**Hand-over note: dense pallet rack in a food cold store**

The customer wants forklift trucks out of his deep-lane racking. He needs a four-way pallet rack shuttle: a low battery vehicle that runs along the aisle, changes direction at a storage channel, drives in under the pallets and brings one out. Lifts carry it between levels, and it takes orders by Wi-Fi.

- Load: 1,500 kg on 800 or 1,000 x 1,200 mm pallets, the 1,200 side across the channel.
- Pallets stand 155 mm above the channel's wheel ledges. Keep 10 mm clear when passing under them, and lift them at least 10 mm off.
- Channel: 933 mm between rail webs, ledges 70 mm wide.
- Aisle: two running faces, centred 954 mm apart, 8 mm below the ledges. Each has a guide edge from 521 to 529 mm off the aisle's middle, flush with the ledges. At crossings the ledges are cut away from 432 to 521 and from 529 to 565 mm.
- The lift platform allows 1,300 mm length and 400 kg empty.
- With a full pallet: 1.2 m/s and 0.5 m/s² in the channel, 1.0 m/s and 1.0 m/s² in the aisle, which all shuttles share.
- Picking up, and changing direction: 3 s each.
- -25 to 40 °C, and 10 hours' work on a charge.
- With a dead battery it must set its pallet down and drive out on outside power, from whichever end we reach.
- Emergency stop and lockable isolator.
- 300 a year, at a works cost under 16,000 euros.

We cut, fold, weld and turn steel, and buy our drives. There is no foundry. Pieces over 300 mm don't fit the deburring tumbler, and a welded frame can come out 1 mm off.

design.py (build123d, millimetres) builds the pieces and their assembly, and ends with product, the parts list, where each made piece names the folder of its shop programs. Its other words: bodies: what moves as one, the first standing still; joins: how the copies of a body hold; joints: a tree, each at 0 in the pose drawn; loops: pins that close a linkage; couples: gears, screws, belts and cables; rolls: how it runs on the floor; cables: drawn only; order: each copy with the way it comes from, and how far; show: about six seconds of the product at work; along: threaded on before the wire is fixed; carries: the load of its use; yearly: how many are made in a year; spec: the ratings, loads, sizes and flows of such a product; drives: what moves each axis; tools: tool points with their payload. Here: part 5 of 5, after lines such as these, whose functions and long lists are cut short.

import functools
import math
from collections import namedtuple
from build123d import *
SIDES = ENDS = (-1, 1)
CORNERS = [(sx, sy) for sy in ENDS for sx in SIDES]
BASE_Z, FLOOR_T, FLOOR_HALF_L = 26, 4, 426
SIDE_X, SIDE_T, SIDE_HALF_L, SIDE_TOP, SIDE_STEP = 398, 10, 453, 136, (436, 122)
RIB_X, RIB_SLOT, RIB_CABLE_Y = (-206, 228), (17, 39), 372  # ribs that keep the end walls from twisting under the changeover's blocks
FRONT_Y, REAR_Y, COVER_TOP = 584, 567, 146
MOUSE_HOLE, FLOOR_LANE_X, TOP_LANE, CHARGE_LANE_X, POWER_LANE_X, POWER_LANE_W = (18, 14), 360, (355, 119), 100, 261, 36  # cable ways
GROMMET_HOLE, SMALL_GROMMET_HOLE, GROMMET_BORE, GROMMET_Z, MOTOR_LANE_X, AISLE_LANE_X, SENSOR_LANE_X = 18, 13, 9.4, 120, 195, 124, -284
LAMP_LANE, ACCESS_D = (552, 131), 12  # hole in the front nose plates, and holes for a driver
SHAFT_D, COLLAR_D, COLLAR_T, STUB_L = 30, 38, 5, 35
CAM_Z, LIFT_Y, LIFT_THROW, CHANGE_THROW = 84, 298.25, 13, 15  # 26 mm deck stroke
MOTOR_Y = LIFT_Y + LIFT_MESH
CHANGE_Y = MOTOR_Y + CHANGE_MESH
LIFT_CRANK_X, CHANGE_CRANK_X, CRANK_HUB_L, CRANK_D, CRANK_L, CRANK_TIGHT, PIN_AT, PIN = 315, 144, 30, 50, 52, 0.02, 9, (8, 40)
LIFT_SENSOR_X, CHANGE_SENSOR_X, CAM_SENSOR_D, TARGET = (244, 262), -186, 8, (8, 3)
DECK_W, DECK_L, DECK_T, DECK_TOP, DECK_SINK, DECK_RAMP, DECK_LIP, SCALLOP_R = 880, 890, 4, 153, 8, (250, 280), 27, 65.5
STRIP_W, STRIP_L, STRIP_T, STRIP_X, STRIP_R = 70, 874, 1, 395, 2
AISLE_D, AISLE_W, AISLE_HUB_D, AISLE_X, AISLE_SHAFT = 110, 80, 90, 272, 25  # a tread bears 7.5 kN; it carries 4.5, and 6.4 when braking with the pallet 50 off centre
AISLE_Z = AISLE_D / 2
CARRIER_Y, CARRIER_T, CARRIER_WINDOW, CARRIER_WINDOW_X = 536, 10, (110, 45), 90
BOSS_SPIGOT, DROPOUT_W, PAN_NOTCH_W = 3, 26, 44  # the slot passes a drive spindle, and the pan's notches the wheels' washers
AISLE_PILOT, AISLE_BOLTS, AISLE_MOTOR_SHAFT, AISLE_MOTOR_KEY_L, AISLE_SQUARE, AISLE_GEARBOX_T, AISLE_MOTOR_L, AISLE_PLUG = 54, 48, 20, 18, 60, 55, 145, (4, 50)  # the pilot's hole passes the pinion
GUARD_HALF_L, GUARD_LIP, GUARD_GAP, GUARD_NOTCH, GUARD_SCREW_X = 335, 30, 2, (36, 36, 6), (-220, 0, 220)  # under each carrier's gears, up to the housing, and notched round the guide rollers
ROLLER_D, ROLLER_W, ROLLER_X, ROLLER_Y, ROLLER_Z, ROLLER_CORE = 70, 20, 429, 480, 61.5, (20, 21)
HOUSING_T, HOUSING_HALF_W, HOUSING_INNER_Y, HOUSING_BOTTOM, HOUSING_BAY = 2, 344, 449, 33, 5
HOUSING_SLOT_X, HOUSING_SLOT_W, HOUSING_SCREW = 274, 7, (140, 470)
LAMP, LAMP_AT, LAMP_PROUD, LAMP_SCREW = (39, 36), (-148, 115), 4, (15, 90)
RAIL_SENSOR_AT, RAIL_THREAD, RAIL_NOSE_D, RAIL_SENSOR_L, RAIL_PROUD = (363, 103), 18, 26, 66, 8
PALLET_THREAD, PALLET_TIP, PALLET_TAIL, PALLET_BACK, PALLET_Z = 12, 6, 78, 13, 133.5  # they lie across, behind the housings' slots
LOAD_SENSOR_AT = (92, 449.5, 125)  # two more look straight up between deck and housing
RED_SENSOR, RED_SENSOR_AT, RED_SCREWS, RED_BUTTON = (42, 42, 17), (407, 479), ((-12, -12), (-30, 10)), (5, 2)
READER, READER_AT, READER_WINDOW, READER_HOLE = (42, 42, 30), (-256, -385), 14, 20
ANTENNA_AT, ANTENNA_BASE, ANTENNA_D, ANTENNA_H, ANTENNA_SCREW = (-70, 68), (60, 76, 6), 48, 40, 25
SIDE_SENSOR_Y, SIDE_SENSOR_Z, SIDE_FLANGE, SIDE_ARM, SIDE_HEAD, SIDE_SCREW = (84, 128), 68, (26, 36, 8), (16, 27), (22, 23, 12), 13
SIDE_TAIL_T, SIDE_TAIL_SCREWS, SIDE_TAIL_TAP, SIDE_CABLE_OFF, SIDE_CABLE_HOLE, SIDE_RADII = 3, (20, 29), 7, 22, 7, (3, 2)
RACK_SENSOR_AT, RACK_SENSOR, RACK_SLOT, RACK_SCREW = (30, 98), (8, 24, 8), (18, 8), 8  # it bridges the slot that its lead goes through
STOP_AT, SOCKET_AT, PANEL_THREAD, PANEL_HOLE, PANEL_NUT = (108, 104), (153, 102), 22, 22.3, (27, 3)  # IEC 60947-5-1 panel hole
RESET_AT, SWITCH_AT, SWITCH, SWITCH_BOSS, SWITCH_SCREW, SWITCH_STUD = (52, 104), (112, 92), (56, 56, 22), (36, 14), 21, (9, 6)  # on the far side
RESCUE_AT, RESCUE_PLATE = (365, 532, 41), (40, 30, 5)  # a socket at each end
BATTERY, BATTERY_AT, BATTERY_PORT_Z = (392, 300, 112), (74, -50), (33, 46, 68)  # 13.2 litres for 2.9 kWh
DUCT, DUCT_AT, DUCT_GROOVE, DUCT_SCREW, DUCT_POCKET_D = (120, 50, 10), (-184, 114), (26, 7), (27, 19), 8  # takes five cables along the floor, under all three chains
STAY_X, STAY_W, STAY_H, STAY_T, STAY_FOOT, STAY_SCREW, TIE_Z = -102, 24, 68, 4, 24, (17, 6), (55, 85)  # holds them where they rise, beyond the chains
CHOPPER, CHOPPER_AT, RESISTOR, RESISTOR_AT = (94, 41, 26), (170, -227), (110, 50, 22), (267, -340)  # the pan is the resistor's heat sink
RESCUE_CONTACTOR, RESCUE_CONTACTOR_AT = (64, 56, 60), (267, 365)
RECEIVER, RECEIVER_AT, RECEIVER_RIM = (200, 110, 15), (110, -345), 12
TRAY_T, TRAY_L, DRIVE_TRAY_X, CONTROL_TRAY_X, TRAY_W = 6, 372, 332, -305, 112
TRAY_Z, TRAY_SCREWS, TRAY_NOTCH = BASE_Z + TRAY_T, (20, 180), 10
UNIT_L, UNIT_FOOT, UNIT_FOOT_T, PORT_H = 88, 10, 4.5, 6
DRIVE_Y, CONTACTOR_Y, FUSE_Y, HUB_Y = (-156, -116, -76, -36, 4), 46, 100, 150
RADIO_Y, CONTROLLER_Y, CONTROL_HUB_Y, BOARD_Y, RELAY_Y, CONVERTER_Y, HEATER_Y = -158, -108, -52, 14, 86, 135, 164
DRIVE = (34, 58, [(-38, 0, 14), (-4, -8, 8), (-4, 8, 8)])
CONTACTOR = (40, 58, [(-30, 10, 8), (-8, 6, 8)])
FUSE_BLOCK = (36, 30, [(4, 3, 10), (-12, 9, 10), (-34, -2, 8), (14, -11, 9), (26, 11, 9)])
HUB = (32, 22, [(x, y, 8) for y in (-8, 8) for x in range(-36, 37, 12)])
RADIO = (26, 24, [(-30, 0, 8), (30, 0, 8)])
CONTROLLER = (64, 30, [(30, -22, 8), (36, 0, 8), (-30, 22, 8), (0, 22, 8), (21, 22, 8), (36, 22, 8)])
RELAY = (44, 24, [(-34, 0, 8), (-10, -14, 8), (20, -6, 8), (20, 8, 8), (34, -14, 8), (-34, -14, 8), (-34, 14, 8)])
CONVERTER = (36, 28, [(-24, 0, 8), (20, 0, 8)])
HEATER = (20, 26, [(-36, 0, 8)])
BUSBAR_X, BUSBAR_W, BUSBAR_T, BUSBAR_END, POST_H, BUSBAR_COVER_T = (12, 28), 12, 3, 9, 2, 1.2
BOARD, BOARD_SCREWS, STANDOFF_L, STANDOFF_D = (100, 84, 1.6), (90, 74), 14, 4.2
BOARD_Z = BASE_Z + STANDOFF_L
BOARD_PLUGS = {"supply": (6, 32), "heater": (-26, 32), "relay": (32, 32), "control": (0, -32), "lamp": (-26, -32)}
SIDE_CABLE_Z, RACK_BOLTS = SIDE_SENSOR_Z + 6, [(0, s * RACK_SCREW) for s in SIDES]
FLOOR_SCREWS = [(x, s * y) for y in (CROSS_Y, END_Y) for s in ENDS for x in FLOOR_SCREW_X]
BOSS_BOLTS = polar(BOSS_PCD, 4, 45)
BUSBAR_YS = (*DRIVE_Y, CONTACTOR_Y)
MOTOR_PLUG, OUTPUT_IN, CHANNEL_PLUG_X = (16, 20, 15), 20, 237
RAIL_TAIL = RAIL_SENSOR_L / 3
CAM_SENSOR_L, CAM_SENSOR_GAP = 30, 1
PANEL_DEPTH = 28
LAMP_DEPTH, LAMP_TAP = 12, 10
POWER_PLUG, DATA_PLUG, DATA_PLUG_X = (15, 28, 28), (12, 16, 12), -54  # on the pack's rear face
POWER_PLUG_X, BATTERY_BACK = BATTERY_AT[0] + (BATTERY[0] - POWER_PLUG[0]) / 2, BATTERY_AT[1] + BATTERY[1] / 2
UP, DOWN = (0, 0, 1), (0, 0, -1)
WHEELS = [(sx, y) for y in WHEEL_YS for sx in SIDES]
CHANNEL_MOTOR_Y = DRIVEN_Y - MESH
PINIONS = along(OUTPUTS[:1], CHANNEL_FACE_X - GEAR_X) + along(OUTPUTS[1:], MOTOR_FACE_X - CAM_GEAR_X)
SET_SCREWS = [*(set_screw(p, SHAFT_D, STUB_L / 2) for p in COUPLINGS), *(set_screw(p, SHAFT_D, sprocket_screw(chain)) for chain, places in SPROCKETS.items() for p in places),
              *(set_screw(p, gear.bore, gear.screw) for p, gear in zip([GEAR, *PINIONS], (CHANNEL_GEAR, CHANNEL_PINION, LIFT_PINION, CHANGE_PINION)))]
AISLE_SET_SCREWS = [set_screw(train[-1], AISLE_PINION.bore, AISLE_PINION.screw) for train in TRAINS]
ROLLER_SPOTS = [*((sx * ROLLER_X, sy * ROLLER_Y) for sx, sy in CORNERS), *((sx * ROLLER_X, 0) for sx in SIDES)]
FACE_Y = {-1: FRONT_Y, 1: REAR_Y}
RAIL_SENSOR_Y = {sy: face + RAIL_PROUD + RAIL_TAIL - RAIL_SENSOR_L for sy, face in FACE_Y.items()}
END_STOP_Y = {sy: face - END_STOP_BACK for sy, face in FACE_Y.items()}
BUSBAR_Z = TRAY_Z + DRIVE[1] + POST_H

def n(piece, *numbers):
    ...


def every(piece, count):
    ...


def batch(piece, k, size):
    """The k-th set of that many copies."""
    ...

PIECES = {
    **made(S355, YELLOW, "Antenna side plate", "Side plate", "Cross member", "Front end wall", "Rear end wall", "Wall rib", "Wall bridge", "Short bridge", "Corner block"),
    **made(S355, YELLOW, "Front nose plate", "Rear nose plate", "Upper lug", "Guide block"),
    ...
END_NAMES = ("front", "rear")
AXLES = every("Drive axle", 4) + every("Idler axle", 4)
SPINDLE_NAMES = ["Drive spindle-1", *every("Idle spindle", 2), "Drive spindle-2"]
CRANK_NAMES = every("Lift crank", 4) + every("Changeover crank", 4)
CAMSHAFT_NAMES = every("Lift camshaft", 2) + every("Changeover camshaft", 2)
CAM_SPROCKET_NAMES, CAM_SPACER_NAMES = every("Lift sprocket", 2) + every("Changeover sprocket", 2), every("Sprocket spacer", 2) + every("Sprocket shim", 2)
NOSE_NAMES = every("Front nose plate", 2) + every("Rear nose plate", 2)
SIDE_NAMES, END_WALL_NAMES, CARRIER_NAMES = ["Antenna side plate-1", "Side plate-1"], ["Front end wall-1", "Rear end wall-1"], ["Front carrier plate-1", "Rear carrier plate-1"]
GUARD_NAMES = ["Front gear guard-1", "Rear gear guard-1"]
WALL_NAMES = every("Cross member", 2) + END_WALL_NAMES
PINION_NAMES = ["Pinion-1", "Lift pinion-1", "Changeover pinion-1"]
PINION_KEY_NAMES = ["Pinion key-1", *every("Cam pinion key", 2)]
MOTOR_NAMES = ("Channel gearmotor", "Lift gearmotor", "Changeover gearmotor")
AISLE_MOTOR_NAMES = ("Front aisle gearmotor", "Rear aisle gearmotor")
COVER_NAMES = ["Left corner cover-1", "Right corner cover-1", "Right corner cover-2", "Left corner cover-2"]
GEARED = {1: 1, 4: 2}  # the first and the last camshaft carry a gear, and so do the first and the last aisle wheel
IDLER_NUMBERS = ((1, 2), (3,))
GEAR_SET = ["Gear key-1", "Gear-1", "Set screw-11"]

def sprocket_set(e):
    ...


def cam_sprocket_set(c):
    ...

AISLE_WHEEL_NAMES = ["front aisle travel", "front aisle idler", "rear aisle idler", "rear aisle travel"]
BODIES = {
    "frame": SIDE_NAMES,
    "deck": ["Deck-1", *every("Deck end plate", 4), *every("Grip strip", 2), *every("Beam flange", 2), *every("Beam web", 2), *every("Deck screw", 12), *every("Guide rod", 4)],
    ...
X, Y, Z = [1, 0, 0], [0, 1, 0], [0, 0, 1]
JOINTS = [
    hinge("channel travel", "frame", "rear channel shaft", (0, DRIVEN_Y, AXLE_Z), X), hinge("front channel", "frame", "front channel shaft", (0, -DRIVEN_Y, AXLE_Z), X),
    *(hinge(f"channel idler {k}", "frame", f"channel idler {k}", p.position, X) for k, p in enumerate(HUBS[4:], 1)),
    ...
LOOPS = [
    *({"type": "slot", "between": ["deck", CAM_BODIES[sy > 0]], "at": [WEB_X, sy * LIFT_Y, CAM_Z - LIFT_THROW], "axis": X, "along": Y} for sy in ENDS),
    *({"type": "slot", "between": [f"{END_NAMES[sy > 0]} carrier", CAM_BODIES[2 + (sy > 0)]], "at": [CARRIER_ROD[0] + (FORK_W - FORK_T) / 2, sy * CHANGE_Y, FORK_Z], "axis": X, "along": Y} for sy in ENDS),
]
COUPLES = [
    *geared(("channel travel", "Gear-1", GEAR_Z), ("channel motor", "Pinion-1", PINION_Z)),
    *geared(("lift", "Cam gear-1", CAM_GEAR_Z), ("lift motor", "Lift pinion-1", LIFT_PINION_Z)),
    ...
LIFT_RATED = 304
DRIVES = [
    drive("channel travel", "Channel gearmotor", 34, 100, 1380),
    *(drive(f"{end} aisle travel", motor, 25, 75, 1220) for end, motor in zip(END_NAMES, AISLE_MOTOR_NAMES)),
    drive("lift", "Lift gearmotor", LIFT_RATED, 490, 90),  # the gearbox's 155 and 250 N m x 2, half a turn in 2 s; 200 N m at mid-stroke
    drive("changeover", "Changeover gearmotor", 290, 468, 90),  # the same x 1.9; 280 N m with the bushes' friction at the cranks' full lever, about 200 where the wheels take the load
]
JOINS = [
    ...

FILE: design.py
    *([name, "Control tray-1", "press"] for name in every("Standoff", 4)), ["Hatch-1", "Front housing-1", "glue"], ["Hatch-2", "Rear housing-1", "glue"],
]


def put(names, way=None, travel=None, **more):
    step = {"put": [names] if isinstance(names, str) else list(names), **more}
    return {**step, "from": list(way), "travel": travel} if way else step


def group(name, steps, way=None, travel=None, **more):
    return [{"group": name, "steps": steps}, put(f"@{name}", way, travel, **more)]


def chained(steps):
    return [step for some in steps for step in some]


LEFT = (-1, 0, 0)


def rings(kind, k):
    return [f"{kind} bearing inner-{k}", f"{kind} bearing outer-{k}"]


def fitted(names, way, travel):
    """Key, hub and set screw."""
    return [put(names[0], UP, 20), put(names[1], (way, 0, 0), travel), put(names[2], DOWN, 20)]


def block_steps(name, bearing, sx, shim, foot):
    """sx: the side that the bearing goes in from; foot: the way to its wall."""
    return [put(name), put(bearing, (sx, 0, 0), 20), put(f"Block shim-{shim}", (0, foot, 0), 10)]


def frame_steps():
    steps = [put(SIDE_NAMES[0]), put(WALL_NAMES, X, 20), put(SIDE_NAMES[1], X, 20), put(every("Wall rib", 4), UP, 120), put(n("Short bridge", 1, 4, 7), DOWN, 20),
             put(every("Wall bridge", 2) + n("Short bridge", 2, 3, 5, 6, 8), UP, 20)]
    for k, (sx, sy) in enumerate(CORNERS, 1):
        steps += [put([NOSE_NAMES[k - 1], f"Housing tab-{k}", f"Upper lug-{k}", f"Lower lug-{k}"], (0, sy, 0), 20), put(f"Corner block-{k}", DOWN, 70), put(f"Guide block-{k}", UP, 90),
                  *(put(f"{p}-{k}", (sx, 0, 0), 80) for p in ("Lower corner plate", "Upper corner plate", "Sensor plate", "Corner bracket"))]
    return steps + [put(every("Socket plate", 2), X, 60), put(n("Socket plate", 3, 4), LEFT, 60), *(put(f"{p}-{k}", (sx, 0, 0), 20) for k, sx in enumerate(SIDES, 1) for p in ("Lower mid plate", "Upper mid plate"))]


def bush_steps(seats):
    return [put(n(piece, *(2 * k - lower for k in seats)), way, 70) for piece in ("Guide bush", "Rod wiper") for lower, way in ((1, DOWN), (0, UP))]


def motor_steps(k):
    name = MOTOR_NAMES[k - 1]
    return [put([f"{name}-1", f"{name} output-1"], X, 80), put(batch("Gearbox screw", k, 4), LEFT, 30), put(PINION_KEY_NAMES[k - 1], PINIONS[k - 1].x_axis.direction, 20)]


def pinion_steps(k, **way):
    """The cams' pinions come with their bearing on."""
    pinion = group(f"pinion {k}", [put(PINION_NAMES[k - 1]), put(rings("Crank", k + 7), LEFT, 15)], **way) if k > 1 else [put(PINION_NAMES[0], **way)]
    return [*pinion, put(f"Set screw-{k + 11}", SET_SCREWS[k + 10].z_axis.direction, 20)]


def pinion_plate_steps(e, sy):
    return [put(f"Pinion plate-{e}", path=[[-13, 0, 0], [0, 0, 120]]), put(f"Block shim-{e + 13}", UP, 110), put(batch("Foot screw", e + 17, 2), (0, sy, 0), 25), put(batch("Foot screw", e + 13, 2), (0, -sy, 0), 90)]


def lowered(sy, off):
    return {"path": [[0, sy * off, 0], [0, 0, 140]]}


def cross_shaft_steps(e, sy):
    steps = [put(f"Cross shaft-{e}"), *fitted(sprocket_set(e), -1, 130), put(n("Key", 2 * e + 11, 2 * e + 12), UP, 20)]
    if e == 1:
        return group("cross shaft 1", steps, **lowered(-sy, 8))
    plate = [*block_steps("Channel motor plate-1", rings("Shaft", 5), 1, 13, sy), *motor_steps(1), *pinion_steps(1, way=LEFT, travel=40)]
    steps[1:1] = [*fitted(GEAR_SET, -1, 270), *group("channel drive", plate, X, 400)]
    return [*group("cross shaft 2", steps, **lowered(-sy, 30)), put(batch("Foot screw", 13, 2), (0, sy, 0), 25)]


def follower_steps(k, sx, travel):
    return group(f"follower {k}", [put(f"Roller pin-{k}"), put(f"Cam follower-{k}", (-sx, 0, 0), 35)], (sx, 0, 0), travel)


def camshaft_steps(c):
    sy = ENDS[(c - 1) % 2]
    steps = [put(CAMSHAFT_NAMES[c - 1]), *([put(f"Cam gear key-{GEARED[c]}", UP, 20), put(f"Cam gear-{GEARED[c]}", X, 440)] if c in GEARED else []),
             *group(f"block {c}", block_steps(f"Bearing block-{c}", rings("Shaft", c), -1, c + 8, -sy), LEFT, 270), put(CAM_SPACER_NAMES[c - 1], LEFT, 250), *fitted(cam_sprocket_set(c), -1, 210)]
    for k, sx in zip((2 * c - 1, 2 * c), SIDES):
        steps += [*group(f"crank {k}", [*block_steps(f"Crank block-{k}", rings("Crank", k), sx, k, -sy), put(CRANK_NAMES[k - 1], (sx, 0, 0), 45)], (sx, 0, 0), 40), put(f"Crank pin-{k}", (0, sy, 0), 45)]
    if c > 2:
        shaft = group(f"camshaft {c}", steps + follower_steps(2 * c - 1, -1, 20) + follower_steps(2 * c, 1, 20), (0, sy, 0), 200)
    else:
        shaft = group(f"camshaft {c}", steps, **lowered(sy, 20 if c in GEARED else 5.5))
    return [*shaft, put(batch("Foot screw", c, 4) + batch("Foot screw", c + 8, 2), (0, -sy, 0), 90)]


def cartridge_steps(k):
    out, inward = (WHEELS[k - 1][0], 0, 0), (-WHEELS[k - 1][0], 0, 0)
    steps = [put(f"Cartridge-{k}"), put(rings("Axle", 2 * k - 1), inward, 25), put(f"Axle spacer-{k}", out, 50), put(rings("Axle", 2 * k), out, 25), put(AXLES[k - 1], inward, 100), put(f"Key-{k}", UP, 20)]
    if k <= 4:
        steps += fitted([f"Key-{k + 8}", f"Coupling-{k}", f"Set screw-{k}"], inward[0], 45)
    return [*group(f"cartridge {k}", steps, out, 140), put(batch("Cartridge screw", k, 4), out, 20),
            *group(f"wheel {k}", [put(f"Wheel hub-{k}"), put(f"Wheel tread-{k}", in_place="poured")], out, 50), put(f"Axle cap-{k}", out, 30)]  # treads are pressed and cured on their hubs


def aisle_wheel_steps(k, sy):
    """Wheel, spindle and boss go up into the mounted carrier as one, the way that they come out for a new tread."""
    out, inward = (0, sy, 0), (0, -sy, 0)
    wheel = [put(SPINDLE_NAMES[k - 1]), put(f"Aisle key-{k}", UP, 20), *group(f"aisle wheel {k}", [put(f"Aisle hub-{k}"), put(f"Aisle tread-{k}", in_place="poured")], inward, 130),
             put(f"End washer-{2 * k - 1}", inward, 15), put(f"Spindle screw-{2 * k - 1}", inward, 25)]
    boss = [put(f"Aisle boss-{k}"), put(rings("Aisle", 2 * k - 1), inward, 20), put(f"Aisle spacer-{k}", out, 80), put(rings("Aisle", 2 * k), out, 50), *group(f"spindle {k}", wheel, inward, 130)]
    gear = [put(f"Aisle key-{GEARED[k] + 4}", path=[[0, 0, 5], [0, sy * 45, 0]]), put(f"Aisle gear-{GEARED[k]}", out, 45)] if k in GEARED else []
    return [*group(f"boss {k}", boss, path=[[0, -sy * (BOSS_SPIGOT + 0.5), 0], [0, 0, -AISLE_D]]), put(batch("Boss screw", k, len(BOSS_BOLTS)), out, 25), put(f"Shim-{k}", out, 45), *gear,
            put(f"End washer-{2 * k}", out, 35), put(f"Spindle screw-{2 * k}", out, 45)]


def carrier_steps(e, sy):
    out, inward, motor = (0, sy, 0), (0, -sy, 0), AISLE_MOTOR_NAMES[e - 1]
    screw_side = AISLE_SET_SCREWS[e - 1].z_axis.direction
    pinion = [put(f"Aisle pinion key-{e}", -screw_side, 20), put(f"Aisle pinion-{e}", out, 30), put(f"Set screw-{e + len(SET_SCREWS)}", screw_side, 20)]
    steps = [put(CARRIER_NAMES[e - 1]), put(batch("Carrier fork", e, 2), inward, 20), put(batch("Roller tab", e, 2), DOWN, 35), *bush_steps((2 * e + 3, 2 * e + 4)),
             *group(f"aisle motor {e}", [put([f"{motor}-1", f"{motor} output-1"]), *pinion], inward, 30), put(batch("Aisle gearbox screw", e, 4), out, 25),
             *(put([f"Aisle roller core-{k}", f"Aisle roller-{k}"], DOWN, 30) for k in (2 * e - 1, 2 * e))]
    for i in IDLER_NUMBERS[e - 1]:
        idler = group(f"idler gear {i}", [put(f"Aisle idler-{i}"), put(rings("Idler", i), out, 15)], inward, 30)
        steps += group(f"idler {i}", [put(f"Idler pin-{i}"), *idler, put(f"Shim-{i + 4}", inward, 15)], out, 30)
    return [*group(f"carrier {e}", steps, out, 170), put(batch("Guide rod", e + 2, 2), UP, 125), *aisle_wheel_steps(2 * e - 1, sy), *aisle_wheel_steps(2 * e, sy),
            put(GUARD_NAMES[e - 1], path=[[0, sy * 3, 0], [0, 0, -50]]), put(batch("Guard screw", e, len(GUARD_SCREW_X)), DOWN, 25)]


def beam_steps(k, sx):
    return [*group(f"beam {k}", [put(f"Beam flange-{k}"), put(f"Beam web-{k}", DOWN, 20), put(n("Guide rod", k, k + 2), DOWN, 20)], UP, 130), *follower_steps(k, sx, 100),
            *follower_steps(k + 2, sx, 100), put(n("Blanking plug", k, k + 2), (sx, 0, 0), 70)]


def side_sensor_steps(k, sx):
    out = (sx, 0, 0)
    return [put(f"Sensor grommet-{k}", out, 15), put(f"Sensor bracket-{k}", out, 20), put(batch("Bracket screw", k, 2), out, 50), put(f"Side sensor-{k}", out, 30), put(batch("Side sensor screw", k, 2), (0, sx, 0), 12)]


def end_steps(e, sy):
    """The sensors, the socket and the stop button at one end."""
    out = (0, sy, 0)
    return [put([*batch("Rail sensor", e, 2), f"Pallet sensor-{e + 4}", f"Rescue socket-{e}", f"Stop button-{e + 1}"], out, 70), put(f"Pallet sensor nut-{e + 4}", out, 45),
            put(batch("Rail sensor nut", e, 2), path=[[0, -sy * 100, 0], [0, 0, 70]]), put(n("Panel nut", e + 3, e + 5), path=[[0, -sy * 24, 0], [0, 0, -40]]),
            *(put(f"{p}-{k}", (sx, 0, 0), 95) for k, sx in zip((2 * e - 1, 2 * e), SIDES) for p in ("Pallet sensor", "Pallet sensor nut"))]


ORDER = [
    *frame_steps(), put(["Stop button-1", "Service socket-1"], LEFT, 60), put(every("Panel nut", 2), X, 25),
    *bush_steps(range(1, 5)), put("Floor pan-1", DOWN, 20), put(every("Floor screw", len(FLOOR_SCREWS)), DOWN, 20), put(every("Grommet", 6) + every("Small grommet", 12), Y, 15), put(n("Small grommet", 13, 14, 15), LEFT, 15),
    *group("tensioner", [put("Tensioner bracket-1"), put("Chain tensioner-1", LEFT, 20), put(every("Tensioner washer", 2), X, 30), put(every("Tensioner screw", 2), X, 40)], UP, 130),
    put(["Charging receiver-1", *every("Chain slide", 2), "Code reader-1", "Brake chopper-1", "Brake resistor-1", "Rescue contactor-1"], UP, 130), put(every("Pan screw", 18), UP, 130),
    *(step for e, sy in enumerate(ENDS, 1) for step in (put(f"Chain guide-{e}", (0, -sy, 0), 20), put(batch("Chain guide screw", e, 2), (0, -sy, 0), 25))),
    put(n("Cam sensor", 1, 2, 4), (0, -1, 0), 35), put("Cam sensor-3", Y, 35), put(every("Cam sensor nut", 2), path=[[0, 25, 0], [0, 0, 80]]),
    put("Cam sensor nut-3", (0, -1, 0), 25), put("Cam sensor nut-4", Y, 25),
    *cross_shaft_steps(2, 1), *camshaft_steps(3), *camshaft_steps(4),
    *group("changeover motor", [put("Motor plate-2"), *motor_steps(3), *pinion_steps(3, way=LEFT, travel=55)], **lowered(-1, 19.5)), put(batch("Foot screw", 17, 2), Y, 25),
    *camshaft_steps(1), *camshaft_steps(2),
    *group("lift motor", [put("Motor plate-1"), *motor_steps(2)], **lowered(1, 9.5)), put(batch("Foot screw", 16, 2), (0, -1, 0), 25), *pinion_steps(2, path=[[-51, 0, 0], [0, 5, 0], [0, 0, 100]]),
    *pinion_plate_steps(1, -1), *pinion_plate_steps(2, 1),
    put(["Cable duct-1", "Cable stay-1"], UP, 130), put(n("Pan screw", *range(19, 25)), UP, 130), put(every("Cable tie", 2), in_place="tied"),
    *group("drive tray", [put("Drive tray-1"), put([*every("Servo drive", 5), "Contactor-1", "Fuse block-1", "Sensor hub-1"], UP, 20), put(every("Unit screw", 16), UP, 15),
                          put(every("Busbar", 2), UP, 20), put(every("Busbar screw", 12), UP, 15)], UP, 130),
    *group("control tray", [put("Control tray-1"), put(every("Standoff", 4), DOWN, 20), put(["Radio-1", "Controller-1", "Sensor hub-2", "Safety relay-1", "Converter-1", "Heater-1"], UP, 20),
                            put(n("Unit screw", *range(17, 29)), UP, 15), put("Distribution board-1", UP, 40), put(every("Board screw", 4), UP, 10)], UP, 130),
    put(every("Tray screw", 8), UP, 15), *chained(side_sensor_steps(k, SIDES[k > 2]) for k in (2, 1, 4, 3)),
    put(["Reset button-1", "Main switch-1"], X, 60), put("Panel nut-3", path=[[-18.5, 0, 0], [0, 0, 60]]), put(every("Switch screw", 2), X, 40), put("Busbar cover-1", UP, 50),
    *cross_shaft_steps(1, -1), *chained(cartridge_steps(k) for k in range(1, 5)), *(put(f"{name} chain-1", in_place="threaded") for name in ("Channel", "Lift", "Changeover")),
    put("Battery-1", UP, 130), put(every("Battery screw", 4), UP, 120),
    *chained(beam_steps(k, sx) for k, sx in enumerate(SIDES, 1)), *chained(cartridge_steps(k) for k in range(5, 9)),
    *carrier_steps(1, -1), *carrier_steps(2, 1),
    *(put([f"Guide roller core-{k}", f"Guide roller-{k}"], (math.copysign(1, x), 0, 0), 80) for k, (x, _) in enumerate(ROLLER_SPOTS, 1)),
    *(put(f"Roller shim-{k}", (math.copysign(1, x), 0, 0), 50) for k, (x, _) in enumerate(ROLLER_SPOTS, 1)), put(every("Roller screw", 6), UP, 40),
    put(["Tow eye-1", *every("Distance sensor", 2)], DOWN, 30), put(every("Eye screw", 2) + every("Distance sensor screw", 4), DOWN, 25),
    *end_steps(1, -1), *end_steps(2, 1),
    put(["Antenna-1", "Rack sensor-1"], LEFT, 60), put(every("Rack sensor screw", 2) + every("Antenna screw", 2), LEFT, 50),
    *group("front housing", [put("Front housing-1"), put("Hatch-1", DOWN, 10), put("Status lamp-1", Y, 15), put(every("Lamp screw", 2), (0, -1, 0), 15)], UP, 130),
    *group("rear housing", [put("Rear housing-1"), put("Hatch-2", DOWN, 10)], UP, 130), put(every("Housing screw", 4), UP, 20), put(COVER_NAMES, UP, 100),

    put(n("Cover screw", *range(1, 17, 2)), UP, 15),
    *(put(n("Cover screw", 4 * k - 2, 4 * k) + [f"Small cover screw-{k}"], (sx, 0, 0), 15) for k, (sx, _) in enumerate(CORNERS, 1)),
    *group("deck", [put("Deck-1"), put(every("Deck end plate", 4), DOWN, 30), put(every("Grip strip", 2), UP, 10)], UP, 50), put(every("Deck screw", 12), UP, 20),
]

# ---------------------------------------------------------------- cables

def lead(d, finish, *corners, to=None):
    """Straight runs on the frame with bends of more than three diameters' radius; to: a last point on a moving body."""
    points = [Vector(*p) for p in corners]
    ways = [(b - a).normalized() for a, b in zip(points, points[1:])]
    marks = [(points[0], ways[0])]
    for corner, a, b in zip(points[1:], ways, ways[1:]):
        reach = max((3 * d + 0.5) * math.tan(math.radians(a.get_angle(b)) / 2), 1.4 * d)
        marks += [(corner - a * reach, a), (corner + b * reach, b)]
    marks.append((points[-1], ways[-1]))
    through = [["frame", [round(v, 1) for v in p], [round(v, 3) for v in way]] for p, way in marks]
    return {"d": d, "finish": finish, "through": through + ([to] if to else [])}


def socket(tray_x, y, unit, k=0):
    u, v, _ = unit[2][k]
    return (tray_x + u, y + v, TRAY_Z + unit[1] + PORT_H)


def on_board(name):
    return (CONTROL_TRAY_X + BOARD_PLUGS[name][0], BOARD_Y + BOARD_PLUGS[name][1], BOARD_Z + BOARD[2] + 2)


def up(port, z):
    return [port, (*port[:2], z)]


def down(port, z):
    return up(port, z)[::-1]


def arch(a, b, z, *via):
    return [*up(a, z), *((x, y, z) for x, y in via), *down(b, z)]


def drive_port(k, which=0):
    return socket(DRIVE_TRAY_X, DRIVE_Y[k], DRIVE, which)


def fuse(k):
    return socket(DRIVE_TRAY_X, FUSE_Y, FUSE_BLOCK, k)


def contactor(k):
    return socket(DRIVE_TRAY_X, CONTACTOR_Y, CONTACTOR, k)


def right_hub(k):
    return socket(DRIVE_TRAY_X, HUB_Y, HUB, k)


def left_hub(k):
    return socket(CONTROL_TRAY_X, CONTROL_HUB_Y, HUB, k)


def controller(k):
    return socket(CONTROL_TRAY_X, CONTROLLER_Y, CONTROLLER, k)


def relay(k):
    return socket(CONTROL_TRAY_X, RELAY_Y, RELAY, k)


def converter(k):
    return socket(CONTROL_TRAY_X, CONVERTER_Y, CONVERTER, k)


def radio(k):
    return socket(CONTROL_TRAY_X, RADIO_Y, RADIO, k)


ORANGE, RED, DARK, GREEN, PLAIN = "#f07a14 plastic", "#c0281e plastic", "black rubber", "#2e9a4a plastic", "#8a8a8e plastic"
HIGH_Z, FLOOR_LANE_Z, CROSS_LANE_Y, CROSS_LANE_X, AISLE_LANE_Y, LOAD_LANE_Y = 128, 31, 110.3, (-255, 282), 466, 234
DUCT_LANE_Z, DUCT_PITCH, RISER_X, POWER_LANE_Z = BASE_Z + 2.7, 4.6, STAY_X - 2.7, 33
RAIL_LANE, PALLET_LANE, LAMP_TOP_LANE = ((TOP_LANE[0] + u, TOP_LANE[1] + v) for u, v in ((0, -2.5), (-2.2, 1.3), (2.2, 1.3)))  # three cables share the top lane's grommets
RESCUE_LANE_X, CORNER_LANE_X, PANEL_X = FLOOR_LANE_X - 4, FLOOR_LANE_X + 4.5, PANEL_DEPTH - SIDE_X
PLUS_POLE, MINUS_POLE = (POWER_LANE_X, BATTERY_BACK + POWER_PLUG[1], BATTERY_PORT_Z[1] - 6), (POWER_PLUG_X, BATTERY_BACK + 9, BATTERY_PORT_Z[1] + POWER_PLUG[2] / 2)
DATA_PORT = (DATA_PLUG_X, BATTERY_BACK + DATA_PLUG[1] / 2, BATTERY_PORT_Z[2] + DATA_PLUG[2] / 2)
CHOPPER_END, BUSBAR_FRONT = CHOPPER_AT[0] + CHOPPER[0] / 2, (DRIVE_TRAY_X + sum(BUSBAR_X) / 2, BUSBAR_YS[0] - BUSBAR_END, BUSBAR_Z + BUSBAR_T + 0.5)
SWITCH_STUDS = [(SIDE_X - SWITCH_BOSS[1], SWITCH_AT[0] + s * SWITCH_STUD[0], SWITCH_AT[1] + SWITCH_STUD[1]) for s in SIDES]
STUD_Z, SIDE_HEAD_X, LAMP_Y = SWITCH_STUDS[0][2], SIDE_X + SIDE_FLANGE[2] + SIDE_ARM[1] + SIDE_HEAD[2] / 2, LAMP_DEPTH / 2 + HOUSING_T - FRONT_Y


def ducted(lane, z, over):
    """Down from the control tray, through the duct under the three chains, and up the stay."""
    left, y = CROSS_LANE_X[0], DUCT_AT[1] + lane * DUCT_PITCH
    return [(left, y, z), (left, y, DUCT_LANE_Z), (RISER_X, y, DUCT_LANE_Z), (RISER_X, y, over)]


def across(lane, z, over, far, port):
    """Through the duct, over the channel drive, and down to a port on the far tray."""
    right = CROSS_LANE_X[1]
    return [*ducted(lane, z, over), *((x, CROSS_LANE_Y, height) for x, height in ((-50, over), (right - 60, over), (right - 14, far))), *down(port, far)]


def power_lane(off):
    """From the rescue contactor down to the floor, and through the rear cross member."""
    x, face = POWER_LANE_X + off, RESCUE_CONTACTOR_AT[1] - RESCUE_CONTACTOR[0] / 2
    return [(x, face, 44), (x, 280, POWER_LANE_Z)]


def motor_way(k, x, via):
    """From a drive, by those corners, into the lane at x."""
    return [*up(drive_port(k), HIGH_Z), *((u, v, HIGH_Z) for u, v in via), (x, via[-1][1], GROMMET_Z)]


def cam_motor_lead(k, sy, *via):
    return lead(9, ORANGE, *motor_way(k, MOTOR_LANE_X, via), (MOTOR_LANE_X, sy * (MOTOR_Y - MOTOR_PLUG[1] / 2), GROMMET_Z))


def aisle_motor_lead(k, sy, *via):
    plug = [AISLE_PLUG[0] + MOTOR_PLUG[0] / 2, sy * (CARRIER_Y - AISLE_SQUARE + 8), AISLE_Z + AISLE_PLUG[1]]
    return lead(9, ORANGE, *motor_way(k, AISLE_LANE_X, via), (AISLE_LANE_X, sy * AISLE_LANE_Y, GROMMET_Z), (AISLE_LANE_X - 34, sy * AISLE_LANE_Y, GROMMET_Z), to=[f"{END_NAMES[sy > 0]} carrier", plug, [-1, 0, 0]])


def top_lane(lane, sx, sy, port, via):
    x, z = lane
    return [(sx * x, sy * 445, z), (sx * x, via, z), *down(port, z)]


def rail_lead(sx, sy, port, via):
    (x, z), tail = RAIL_SENSOR_AT, RAIL_SENSOR_Y[sy] - RAIL_TAIL
    return lead(4, DARK, (sx * x, sy * tail, z), (sx * x, sy * 490, z), *top_lane(RAIL_LANE, sx, sy, port, via))


def pallet_lead(sx, sy, port, via):
    x, y = HOUSING_SLOT_X + PALLET_TAIL, FACE_Y[sy] - PALLET_BACK
    return lead(4, DARK, (sx * x, sy * y, PALLET_Z), (sx * (x + 20), sy * y, PALLET_Z), (sx * (x + 20), sy * 500, PALLET_Z), *top_lane(PALLET_LANE, sx, sy, port, via))


def load_lead(sy, *rest):
    x, y, z = LOAD_SENSOR_AT
    return lead(4, DARK, (x, sy * (y - PALLET_TAIL), z), (x, sy * LOAD_LANE_Y, z), (x + 22, sy * LOAD_LANE_Y, 104), *rest)


def corner_lead(sx, sy, *rest):
    x, y = RED_SENSOR_AT
    return lead(4, DARK, (sx * (x - RED_SENSOR[0] / 2), sy * y, FLOOR_LANE_Z), (sx * CORNER_LANE_X, sy * y, FLOOR_LANE_Z), (sx * CORNER_LANE_X, sy * 240, FLOOR_LANE_Z), *rest)


def rescue_lead(sy, turn, *via):
    """From a socket, by those corners, along the floor lane, and across at turn into the rescue contactor."""
    x, y, centre = RESCUE_AT
    back = y + RESCUE_PLATE[2] / 2 - PANEL_DEPTH
    return lead(7, RED, (x - 2, sy * back, centre - 6.5), (x - 2, sy * (back - 12), centre - 6.5), (RESCUE_LANE_X, sy * 465, FLOOR_LANE_Z), *via,
                (RESCUE_LANE_X, turn, FLOOR_LANE_Z), (RESCUE_CONTACTOR_AT[0] + RESCUE_CONTACTOR[1] / 2, turn, FLOOR_LANE_Z))


def end_stop_lead(sy, *rest):
    return lead(4, PLAIN, (-360, sy * (END_STOP_Y[sy] + RESCUE_PLATE[2] / 2 - PANEL_DEPTH), 34), *rest)


def over_drives(sy, z):
    return [(RESCUE_LANE_X, sy * 242, FLOOR_LANE_Z), (314, sy * 215, 41), (314, sy * 181, 41), (314, sy * 181, z)][::-sy]


def side_lead(sx, y, lane_x, *rest):
    hole = sx * (SIDE_CABLE_OFF - y)
    return lead(3, ORANGE, (sx * SIDE_HEAD_X, sx * (SIDE_HEAD[0] / 2 - y), SIDE_CABLE_Z), (sx * SIDE_HEAD_X, hole, SIDE_CABLE_Z), (lane_x, hole, SIDE_CABLE_Z), *rest)


def lift_sensor_lead(x, port):
    tail = LIFT_Y - SHAFT_D / 2 - CAM_SENSOR_GAP - CAM_SENSOR_L
    return lead(3, DARK, (x, tail, CAM_Z), (x, 241, CAM_Z), (x, 241, 110), (port[0], 205, 110), *down(port, 110))


def changeover_sensor_lead(sy, port):
    x, tail = CHANGE_SENSOR_X, CHANGE_Y - CRANK_D / 2 - CAM_SENSOR_GAP - CAM_SENSOR_L
    return lead(3, DARK, (x, sy * tail, CAM_Z), (x, sy * RIB_CABLE_Y, CAM_Z), (-240, sy * RIB_CABLE_Y, CAM_Z), (SENSOR_LANE_X, sy * 330, GROMMET_Z), (SENSOR_LANE_X, sy * 230, GROMMET_Z), *down(port, GROMMET_Z))


# Supply rails
#   48 V power: battery (48 V, 60 Ah, 120 A for 10 s) - two 16 mm2 leads, with the rescue contactor's break contact and then the lockable main switch in the plus - 100 A fuse - two-pole contactor
#     - covered busbars - five servo drives. One axis runs at a time: 2 x 45 A at most.
#   48 V braking: busbars - 2.5 mm2 pair - chopper - 1.5 ohm resistor. From 56 V it takes 2.1 kW, whatever the battery does; a loaded stop gives 1.8 kW and 1.3 kJ at most.
#   48 V charge: inductive receiver, 20 A - 4 mm2 pair - the battery's charge socket. The BMS keeps the cells over 5 C with the pack's 150 W mats, fed by the receiver while it is docked,
#     and lets charge in only then.
#   48 V rescue: an outside pack with its own 25 A breaker - a socket at either end - 2.5 mm2 pair - blocking diode - coil and make contact of the rescue contactor. That takes the battery off
#     before it puts the outside pack on, ahead of the main switch, whose padlock so holds for both. A button on the pack's plug resets the stop circuit through the socket's pilot pair.
#     Ordered by radio, the drives then open their brakes, and the shuttle sets its pallet down and creeps out, on 15 A at most.
#   48 V control: 7.5 A fuse, behind the main switch and ahead of the contactor - converter.
#   24 V control, 6 A: converter - distribution board, with a fuse for each of: controller (and through it radio and both sensor hubs), safety relay, heater, lamp.
# Motors: one hybrid cable each (3 x 2.5 mm2 thin-wall power cores, 16 A running and 57 A for 2.4 s; brake pair, encoder pair) from its own drive, which also works the brake and reads the absolute encoder.
#   drive 1 front aisle, drive 2 lift, drive 3 changeover, drive 4 rear aisle, drive 5 channel travel.
# Stop circuit: three stop buttons in series, two break contacts each - safety relay - contactor coil, and both safe-torque-off channels of all drives, in the drive bus cable. The brakes close without power.
#   The reset button lies in series with the contactor's mirror contact, on two more cores of the coil's cable; the rescue sockets' pilot pairs lie across it.
# Sensors: left hub: two rail sensors, two pallet sensors, front distance sensor, code reader, two side sensors, rack sensor, both cam sensors of the changeover.
#   Right hub: two rail sensors, four pallet sensors, rear distance sensor, two side sensors, both cam sensors of the lift.
# Controller: battery data, radio (with the antenna), service socket, sensor bus, drive bus by way of the safety relay, and the board's switches for lamp and heater.
CABLES = [
    lead(9, RED, *power_lane(0), (POWER_LANE_X, 180, POWER_LANE_Z), PLUS_POLE),
    lead(9, RED, *power_lane(10), *up((POWER_LANE_X + 10, 180, POWER_LANE_Z), STUD_Z), (POWER_LANE_X + 10, *SWITCH_STUDS[1][1:]), SWITCH_STUDS[1]),
    lead(9, RED, SWITCH_STUDS[0], *down(fuse(0), STUD_Z)), lead(9, DARK, *arch(MINUS_POLE, fuse(1), STUD_Z)),
    *(lead(9, finish, (DRIVE_TRAY_X + x, FUSE_Y - FUSE_BLOCK[0] / 2, 50), (DRIVE_TRAY_X + x, CONTACTOR_Y + CONTACTOR[0] / 2, 50)) for x, finish in zip(BUSBAR_X, (RED, DARK))),
    lead(8, DARK, (CHARGE_LANE_X, RECEIVER_AT[1] + RECEIVER[1] / 2, BATTERY_PORT_Z[0]), (CHARGE_LANE_X, BATTERY_BACK - BATTERY[1], BATTERY_PORT_Z[0])),
    rescue_lead(-1, 343, *over_drives(-1, 108), (314, 40, 108), (314, 72, 104), (305, 95, 84), (314, 128, 77), *over_drives(1, 90)), rescue_lead(1, 355),
    lead(6, DARK, *power_lane(-9), (POWER_LANE_X - 9, 215, POWER_LANE_Z), (POWER_LANE_X - 3, 190, 46), *up((POWER_LANE_X - 3, 132, 46), 88), (330, 132, 88), *down(fuse(4), 88)),  # rescue minus and pilot pair
    lead(4, PLAIN, *up(fuse(3), 104), (346, RESET_AT[0] + 4, 104), (-PANEL_X, RESET_AT[0] + 4, 104)),
    lead(6, RED, (CHOPPER_END, -212, FLOOR_LANE_Z), (308, -202, FLOOR_LANE_Z), *up((338, -186, 38), BUSBAR_FRONT[2]), BUSBAR_FRONT),
    lead(6, RED, (CHOPPER_END, -240, POWER_LANE_Z), (252, -240, POWER_LANE_Z), (252, RESISTOR_AT[1] + RESISTOR[0] / 2, POWER_LANE_Z)),
    lead(5, RED, *up(converter(1), 84), *across(2, 84, 124.5, 110.5, fuse(2))),
    lead(5, RED, *arch(converter(0), on_board("supply"), 104)),
    lead(5, PLAIN, *arch(on_board("control"), controller(3), 86)),
    lead(4, PLAIN, *arch(on_board("relay"), relay(1), 84)),
    lead(4, PLAIN, *arch(socket(CONTROL_TRAY_X, HEATER_Y, HEATER), on_board("heater"), 84, (-350, 130), (-350, 80))),
    lead(4, PLAIN, (LAMP_AT[0] - LAMP[0] / 2 - 3, LAMP_Y, HIGH_Z), (-210, LAMP_Y, HIGH_Z), (-250, -LAMP_LANE[0], LAMP_LANE[1]), (-364, -LAMP_LANE[0], LAMP_LANE[1]), (-364, -490, LAMP_LANE[1]),
         *top_lane(LAMP_TOP_LANE, -1, -1, on_board("lamp"), on_board("lamp")[1])),

    aisle_motor_lead(0, -1, (294, -212)), cam_motor_lead(1, -1, (310, -160), (310, -224)), cam_motor_lead(2, 1, (318, -20), (318, 192)), aisle_motor_lead(3, 1, (306, 10), (306, 172)),
    lead(9, ORANGE, *up(drive_port(4), HIGH_Z), (drive_port(4)[0], CHANNEL_MOTOR_Y, HIGH_Z - 5), (CHANNEL_PLUG_X + MOTOR_PLUG[0] / 2, CHANNEL_MOTOR_Y, HIGH_Z - 5)),

    lead(4, PLAIN, (PANEL_X, *STOP_AT), (-348, *STOP_AT), *down(relay(0), STOP_AT[1])),
    end_stop_lead(-1, (-RESCUE_LANE_X, -465, FLOOR_LANE_Z), (-RESCUE_LANE_X, -408, FLOOR_LANE_Z), (-CORNER_LANE_X, -372, 36.5), (-CORNER_LANE_X, -150, 36.5), (-372, -130, 36.5), (-372, -80, 34),
                  (-CORNER_LANE_X, -60, FLOOR_LANE_Z), (-CORNER_LANE_X, 45, FLOOR_LANE_Z), (-358, 58, 77), *down(relay(5), 77)),
    end_stop_lead(1, (-CORNER_LANE_X, 465, FLOOR_LANE_Z), (-CORNER_LANE_X, 115, FLOOR_LANE_Z), (-CORNER_LANE_X, 115, 76), *down(relay(6), 76)),
    lead(4, PLAIN, *up(relay(3), 89), *across(1, 89, 130, 115, contactor(0))),
    lead(4, PLAIN, (-PANEL_X, RESET_AT[0], 110), *down(contactor(1), 110)),
    lead(4, GREEN, *up(relay(2), 95), *across(0, 95, 135, 119.5, drive_port(4, 2))),
    *(lead(3.5, GREEN, *arch(drive_port(k, 2), drive_port(k + 1, 1), 110)) for k in range(4)),
    lead(4, GREEN, *arch(controller(5), relay(4), 90, (-255, -60), (-255, 44))),

    lead(4, GREEN, *arch(controller(4), left_hub(6), 84)),
    lead(4, GREEN, *up(left_hub(13), 77), (CROSS_LANE_X[0], -10, 77), *across(-2, 77, 119, 106, right_hub(1))),
    lead(4, GREEN, *arch(controller(0), radio(1), 84)),
    lead(4, GREEN, *up(controller(1), 83), (CROSS_LANE_X[0], -85, 83), *ducted(-1, 83, 112), *down(DATA_PORT, 112)),
    lead(5, GREEN, (PANEL_X, *SOCKET_AT), (-350, *SOCKET_AT), (-350, 120, 93), (-350, -40, 93), *down(controller(2), 93)),
    lead(4, DARK, (-SIDE_X, *ANTENNA_AT), (-371, *ANTENNA_AT), (-371, RADIO_Y, 80), *down(radio(0), 80)),

    rail_lead(-1, -1, left_hub(2), -110), rail_lead(-1, 1, left_hub(9), 20), rail_lead(1, -1, right_hub(4), 100), rail_lead(1, 1, right_hub(11), 200),
    pallet_lead(-1, -1, left_hub(3), -130), pallet_lead(-1, 1, left_hub(10), 40), pallet_lead(1, -1, right_hub(5), 110), pallet_lead(1, 1, right_hub(12), 190),
    load_lead(-1, (279, -LOAD_LANE_Y, 104), (279, -190, 104), (279, -150, 80), (279, 110, 80), *down(right_hub(0), 80)), load_lead(1, (right_hub(7)[0], LOAD_LANE_Y, 104), *down(right_hub(7), 104)),
    corner_lead(-1, -1, (-CORNER_LANE_X, -104, FLOOR_LANE_Z), (-CORNER_LANE_X, -104, 104), *down(left_hub(1), 104)),
    corner_lead(1, 1, (332, 212, 40), (332, 184, 42), (332, 184, 84), *down(right_hub(10), 84)),
    lead(4, DARK, *((x, y, FLOOR_LANE_Z) for x, y in ((READER_AT[0], READER_AT[1] + READER[1] / 2), (READER_AT[0], -340), (-RESCUE_LANE_X, -340), (-RESCUE_LANE_X, -240))),
         (-332, -212, 40), *up((-332, -184, 42), 96), *down(left_hub(4), 96)),
    *(side_lead(-1, y, x, (x, port[1], SIDE_CABLE_Z), *down(port, SIDE_CABLE_Z)) for y, x, port in zip(SIDE_SENSOR_Y, (-376, -368), (left_hub(0), left_hub(7)))),
    *(side_lead(1, y, 380, (380, 45 - y, z), (380, port[1] - 35, z), *down(port, z)) for y, z, port in zip(SIDE_SENSOR_Y, (SIDE_CABLE_Z, 80), (right_hub(6), right_hub(13)))),
    lead(3, DARK, (-SIDE_X, *RACK_SENSOR_AT), (-366, *RACK_SENSOR_AT), *down(left_hub(8), RACK_SENSOR_AT[1])),
    *(lift_sensor_lead(x, right_hub(k)) for x, k in zip(LIFT_SENSOR_X, (8, 9))), changeover_sensor_lead(-1, left_hub(5)), changeover_sensor_lead(1, left_hub(12)),
]

AISLE_RUN, CHANNEL_TURN = 500, -540


def channel_run(angle):
    return {"move": {name: angle for name in ("channel travel", *(f"channel idler {k}" for k in range(1, 5)))}, "seconds": 1}


product = {
    "name": "Four-way pallet rack shuttle", "yearly": 300, "pieces": PIECES, "bodies": BODIES, "joins": JOINS, "joints": JOINTS, "loops": LOOPS, "couples": COUPLES, "drives": DRIVES,
    "rolls": {"along": X, "wheels": [[name, f"Aisle tread-{k}"] for k, name in enumerate(AISLE_WHEEL_NAMES, 1)]},
    "tools": [{"on": "Deck-1", "at": [0, 0, DECK_TOP], "payload_kg": 1500}],
    "carries": [{"on": every("Grip strip", 2), "newtons": 14700}],
    "cables": CABLES, "order": ORDER,
    "show": [{"move": {"roll": AISLE_RUN}, "seconds": 1.5}, {"move": {"changeover": 180}, "seconds": 1}, channel_run(CHANNEL_TURN), {"move": {"lift": 180}, "seconds": 1},
             channel_run(0), {"move": {"changeover": 0}, "seconds": 1}, {"move": {"roll": 0}, "seconds": 1.5}],
    "spec": {"grams": 330000,
             "size": [2 * ROLLER_X + ROLLER_D, FRONT_Y + REAR_Y + 2 * RAIL_PROUD, DECK_TOP + STRIP_T], "volts": 48, "run_hours": 10, "hot": {"Heater-1": 40},
             "work": [{"drive": "lift", "by": "motor", "out": "deck", "travel": 2 * LIFT_THROW, "newtons": 14700, "rated": 1000 * LIFT_RATED}]},
}
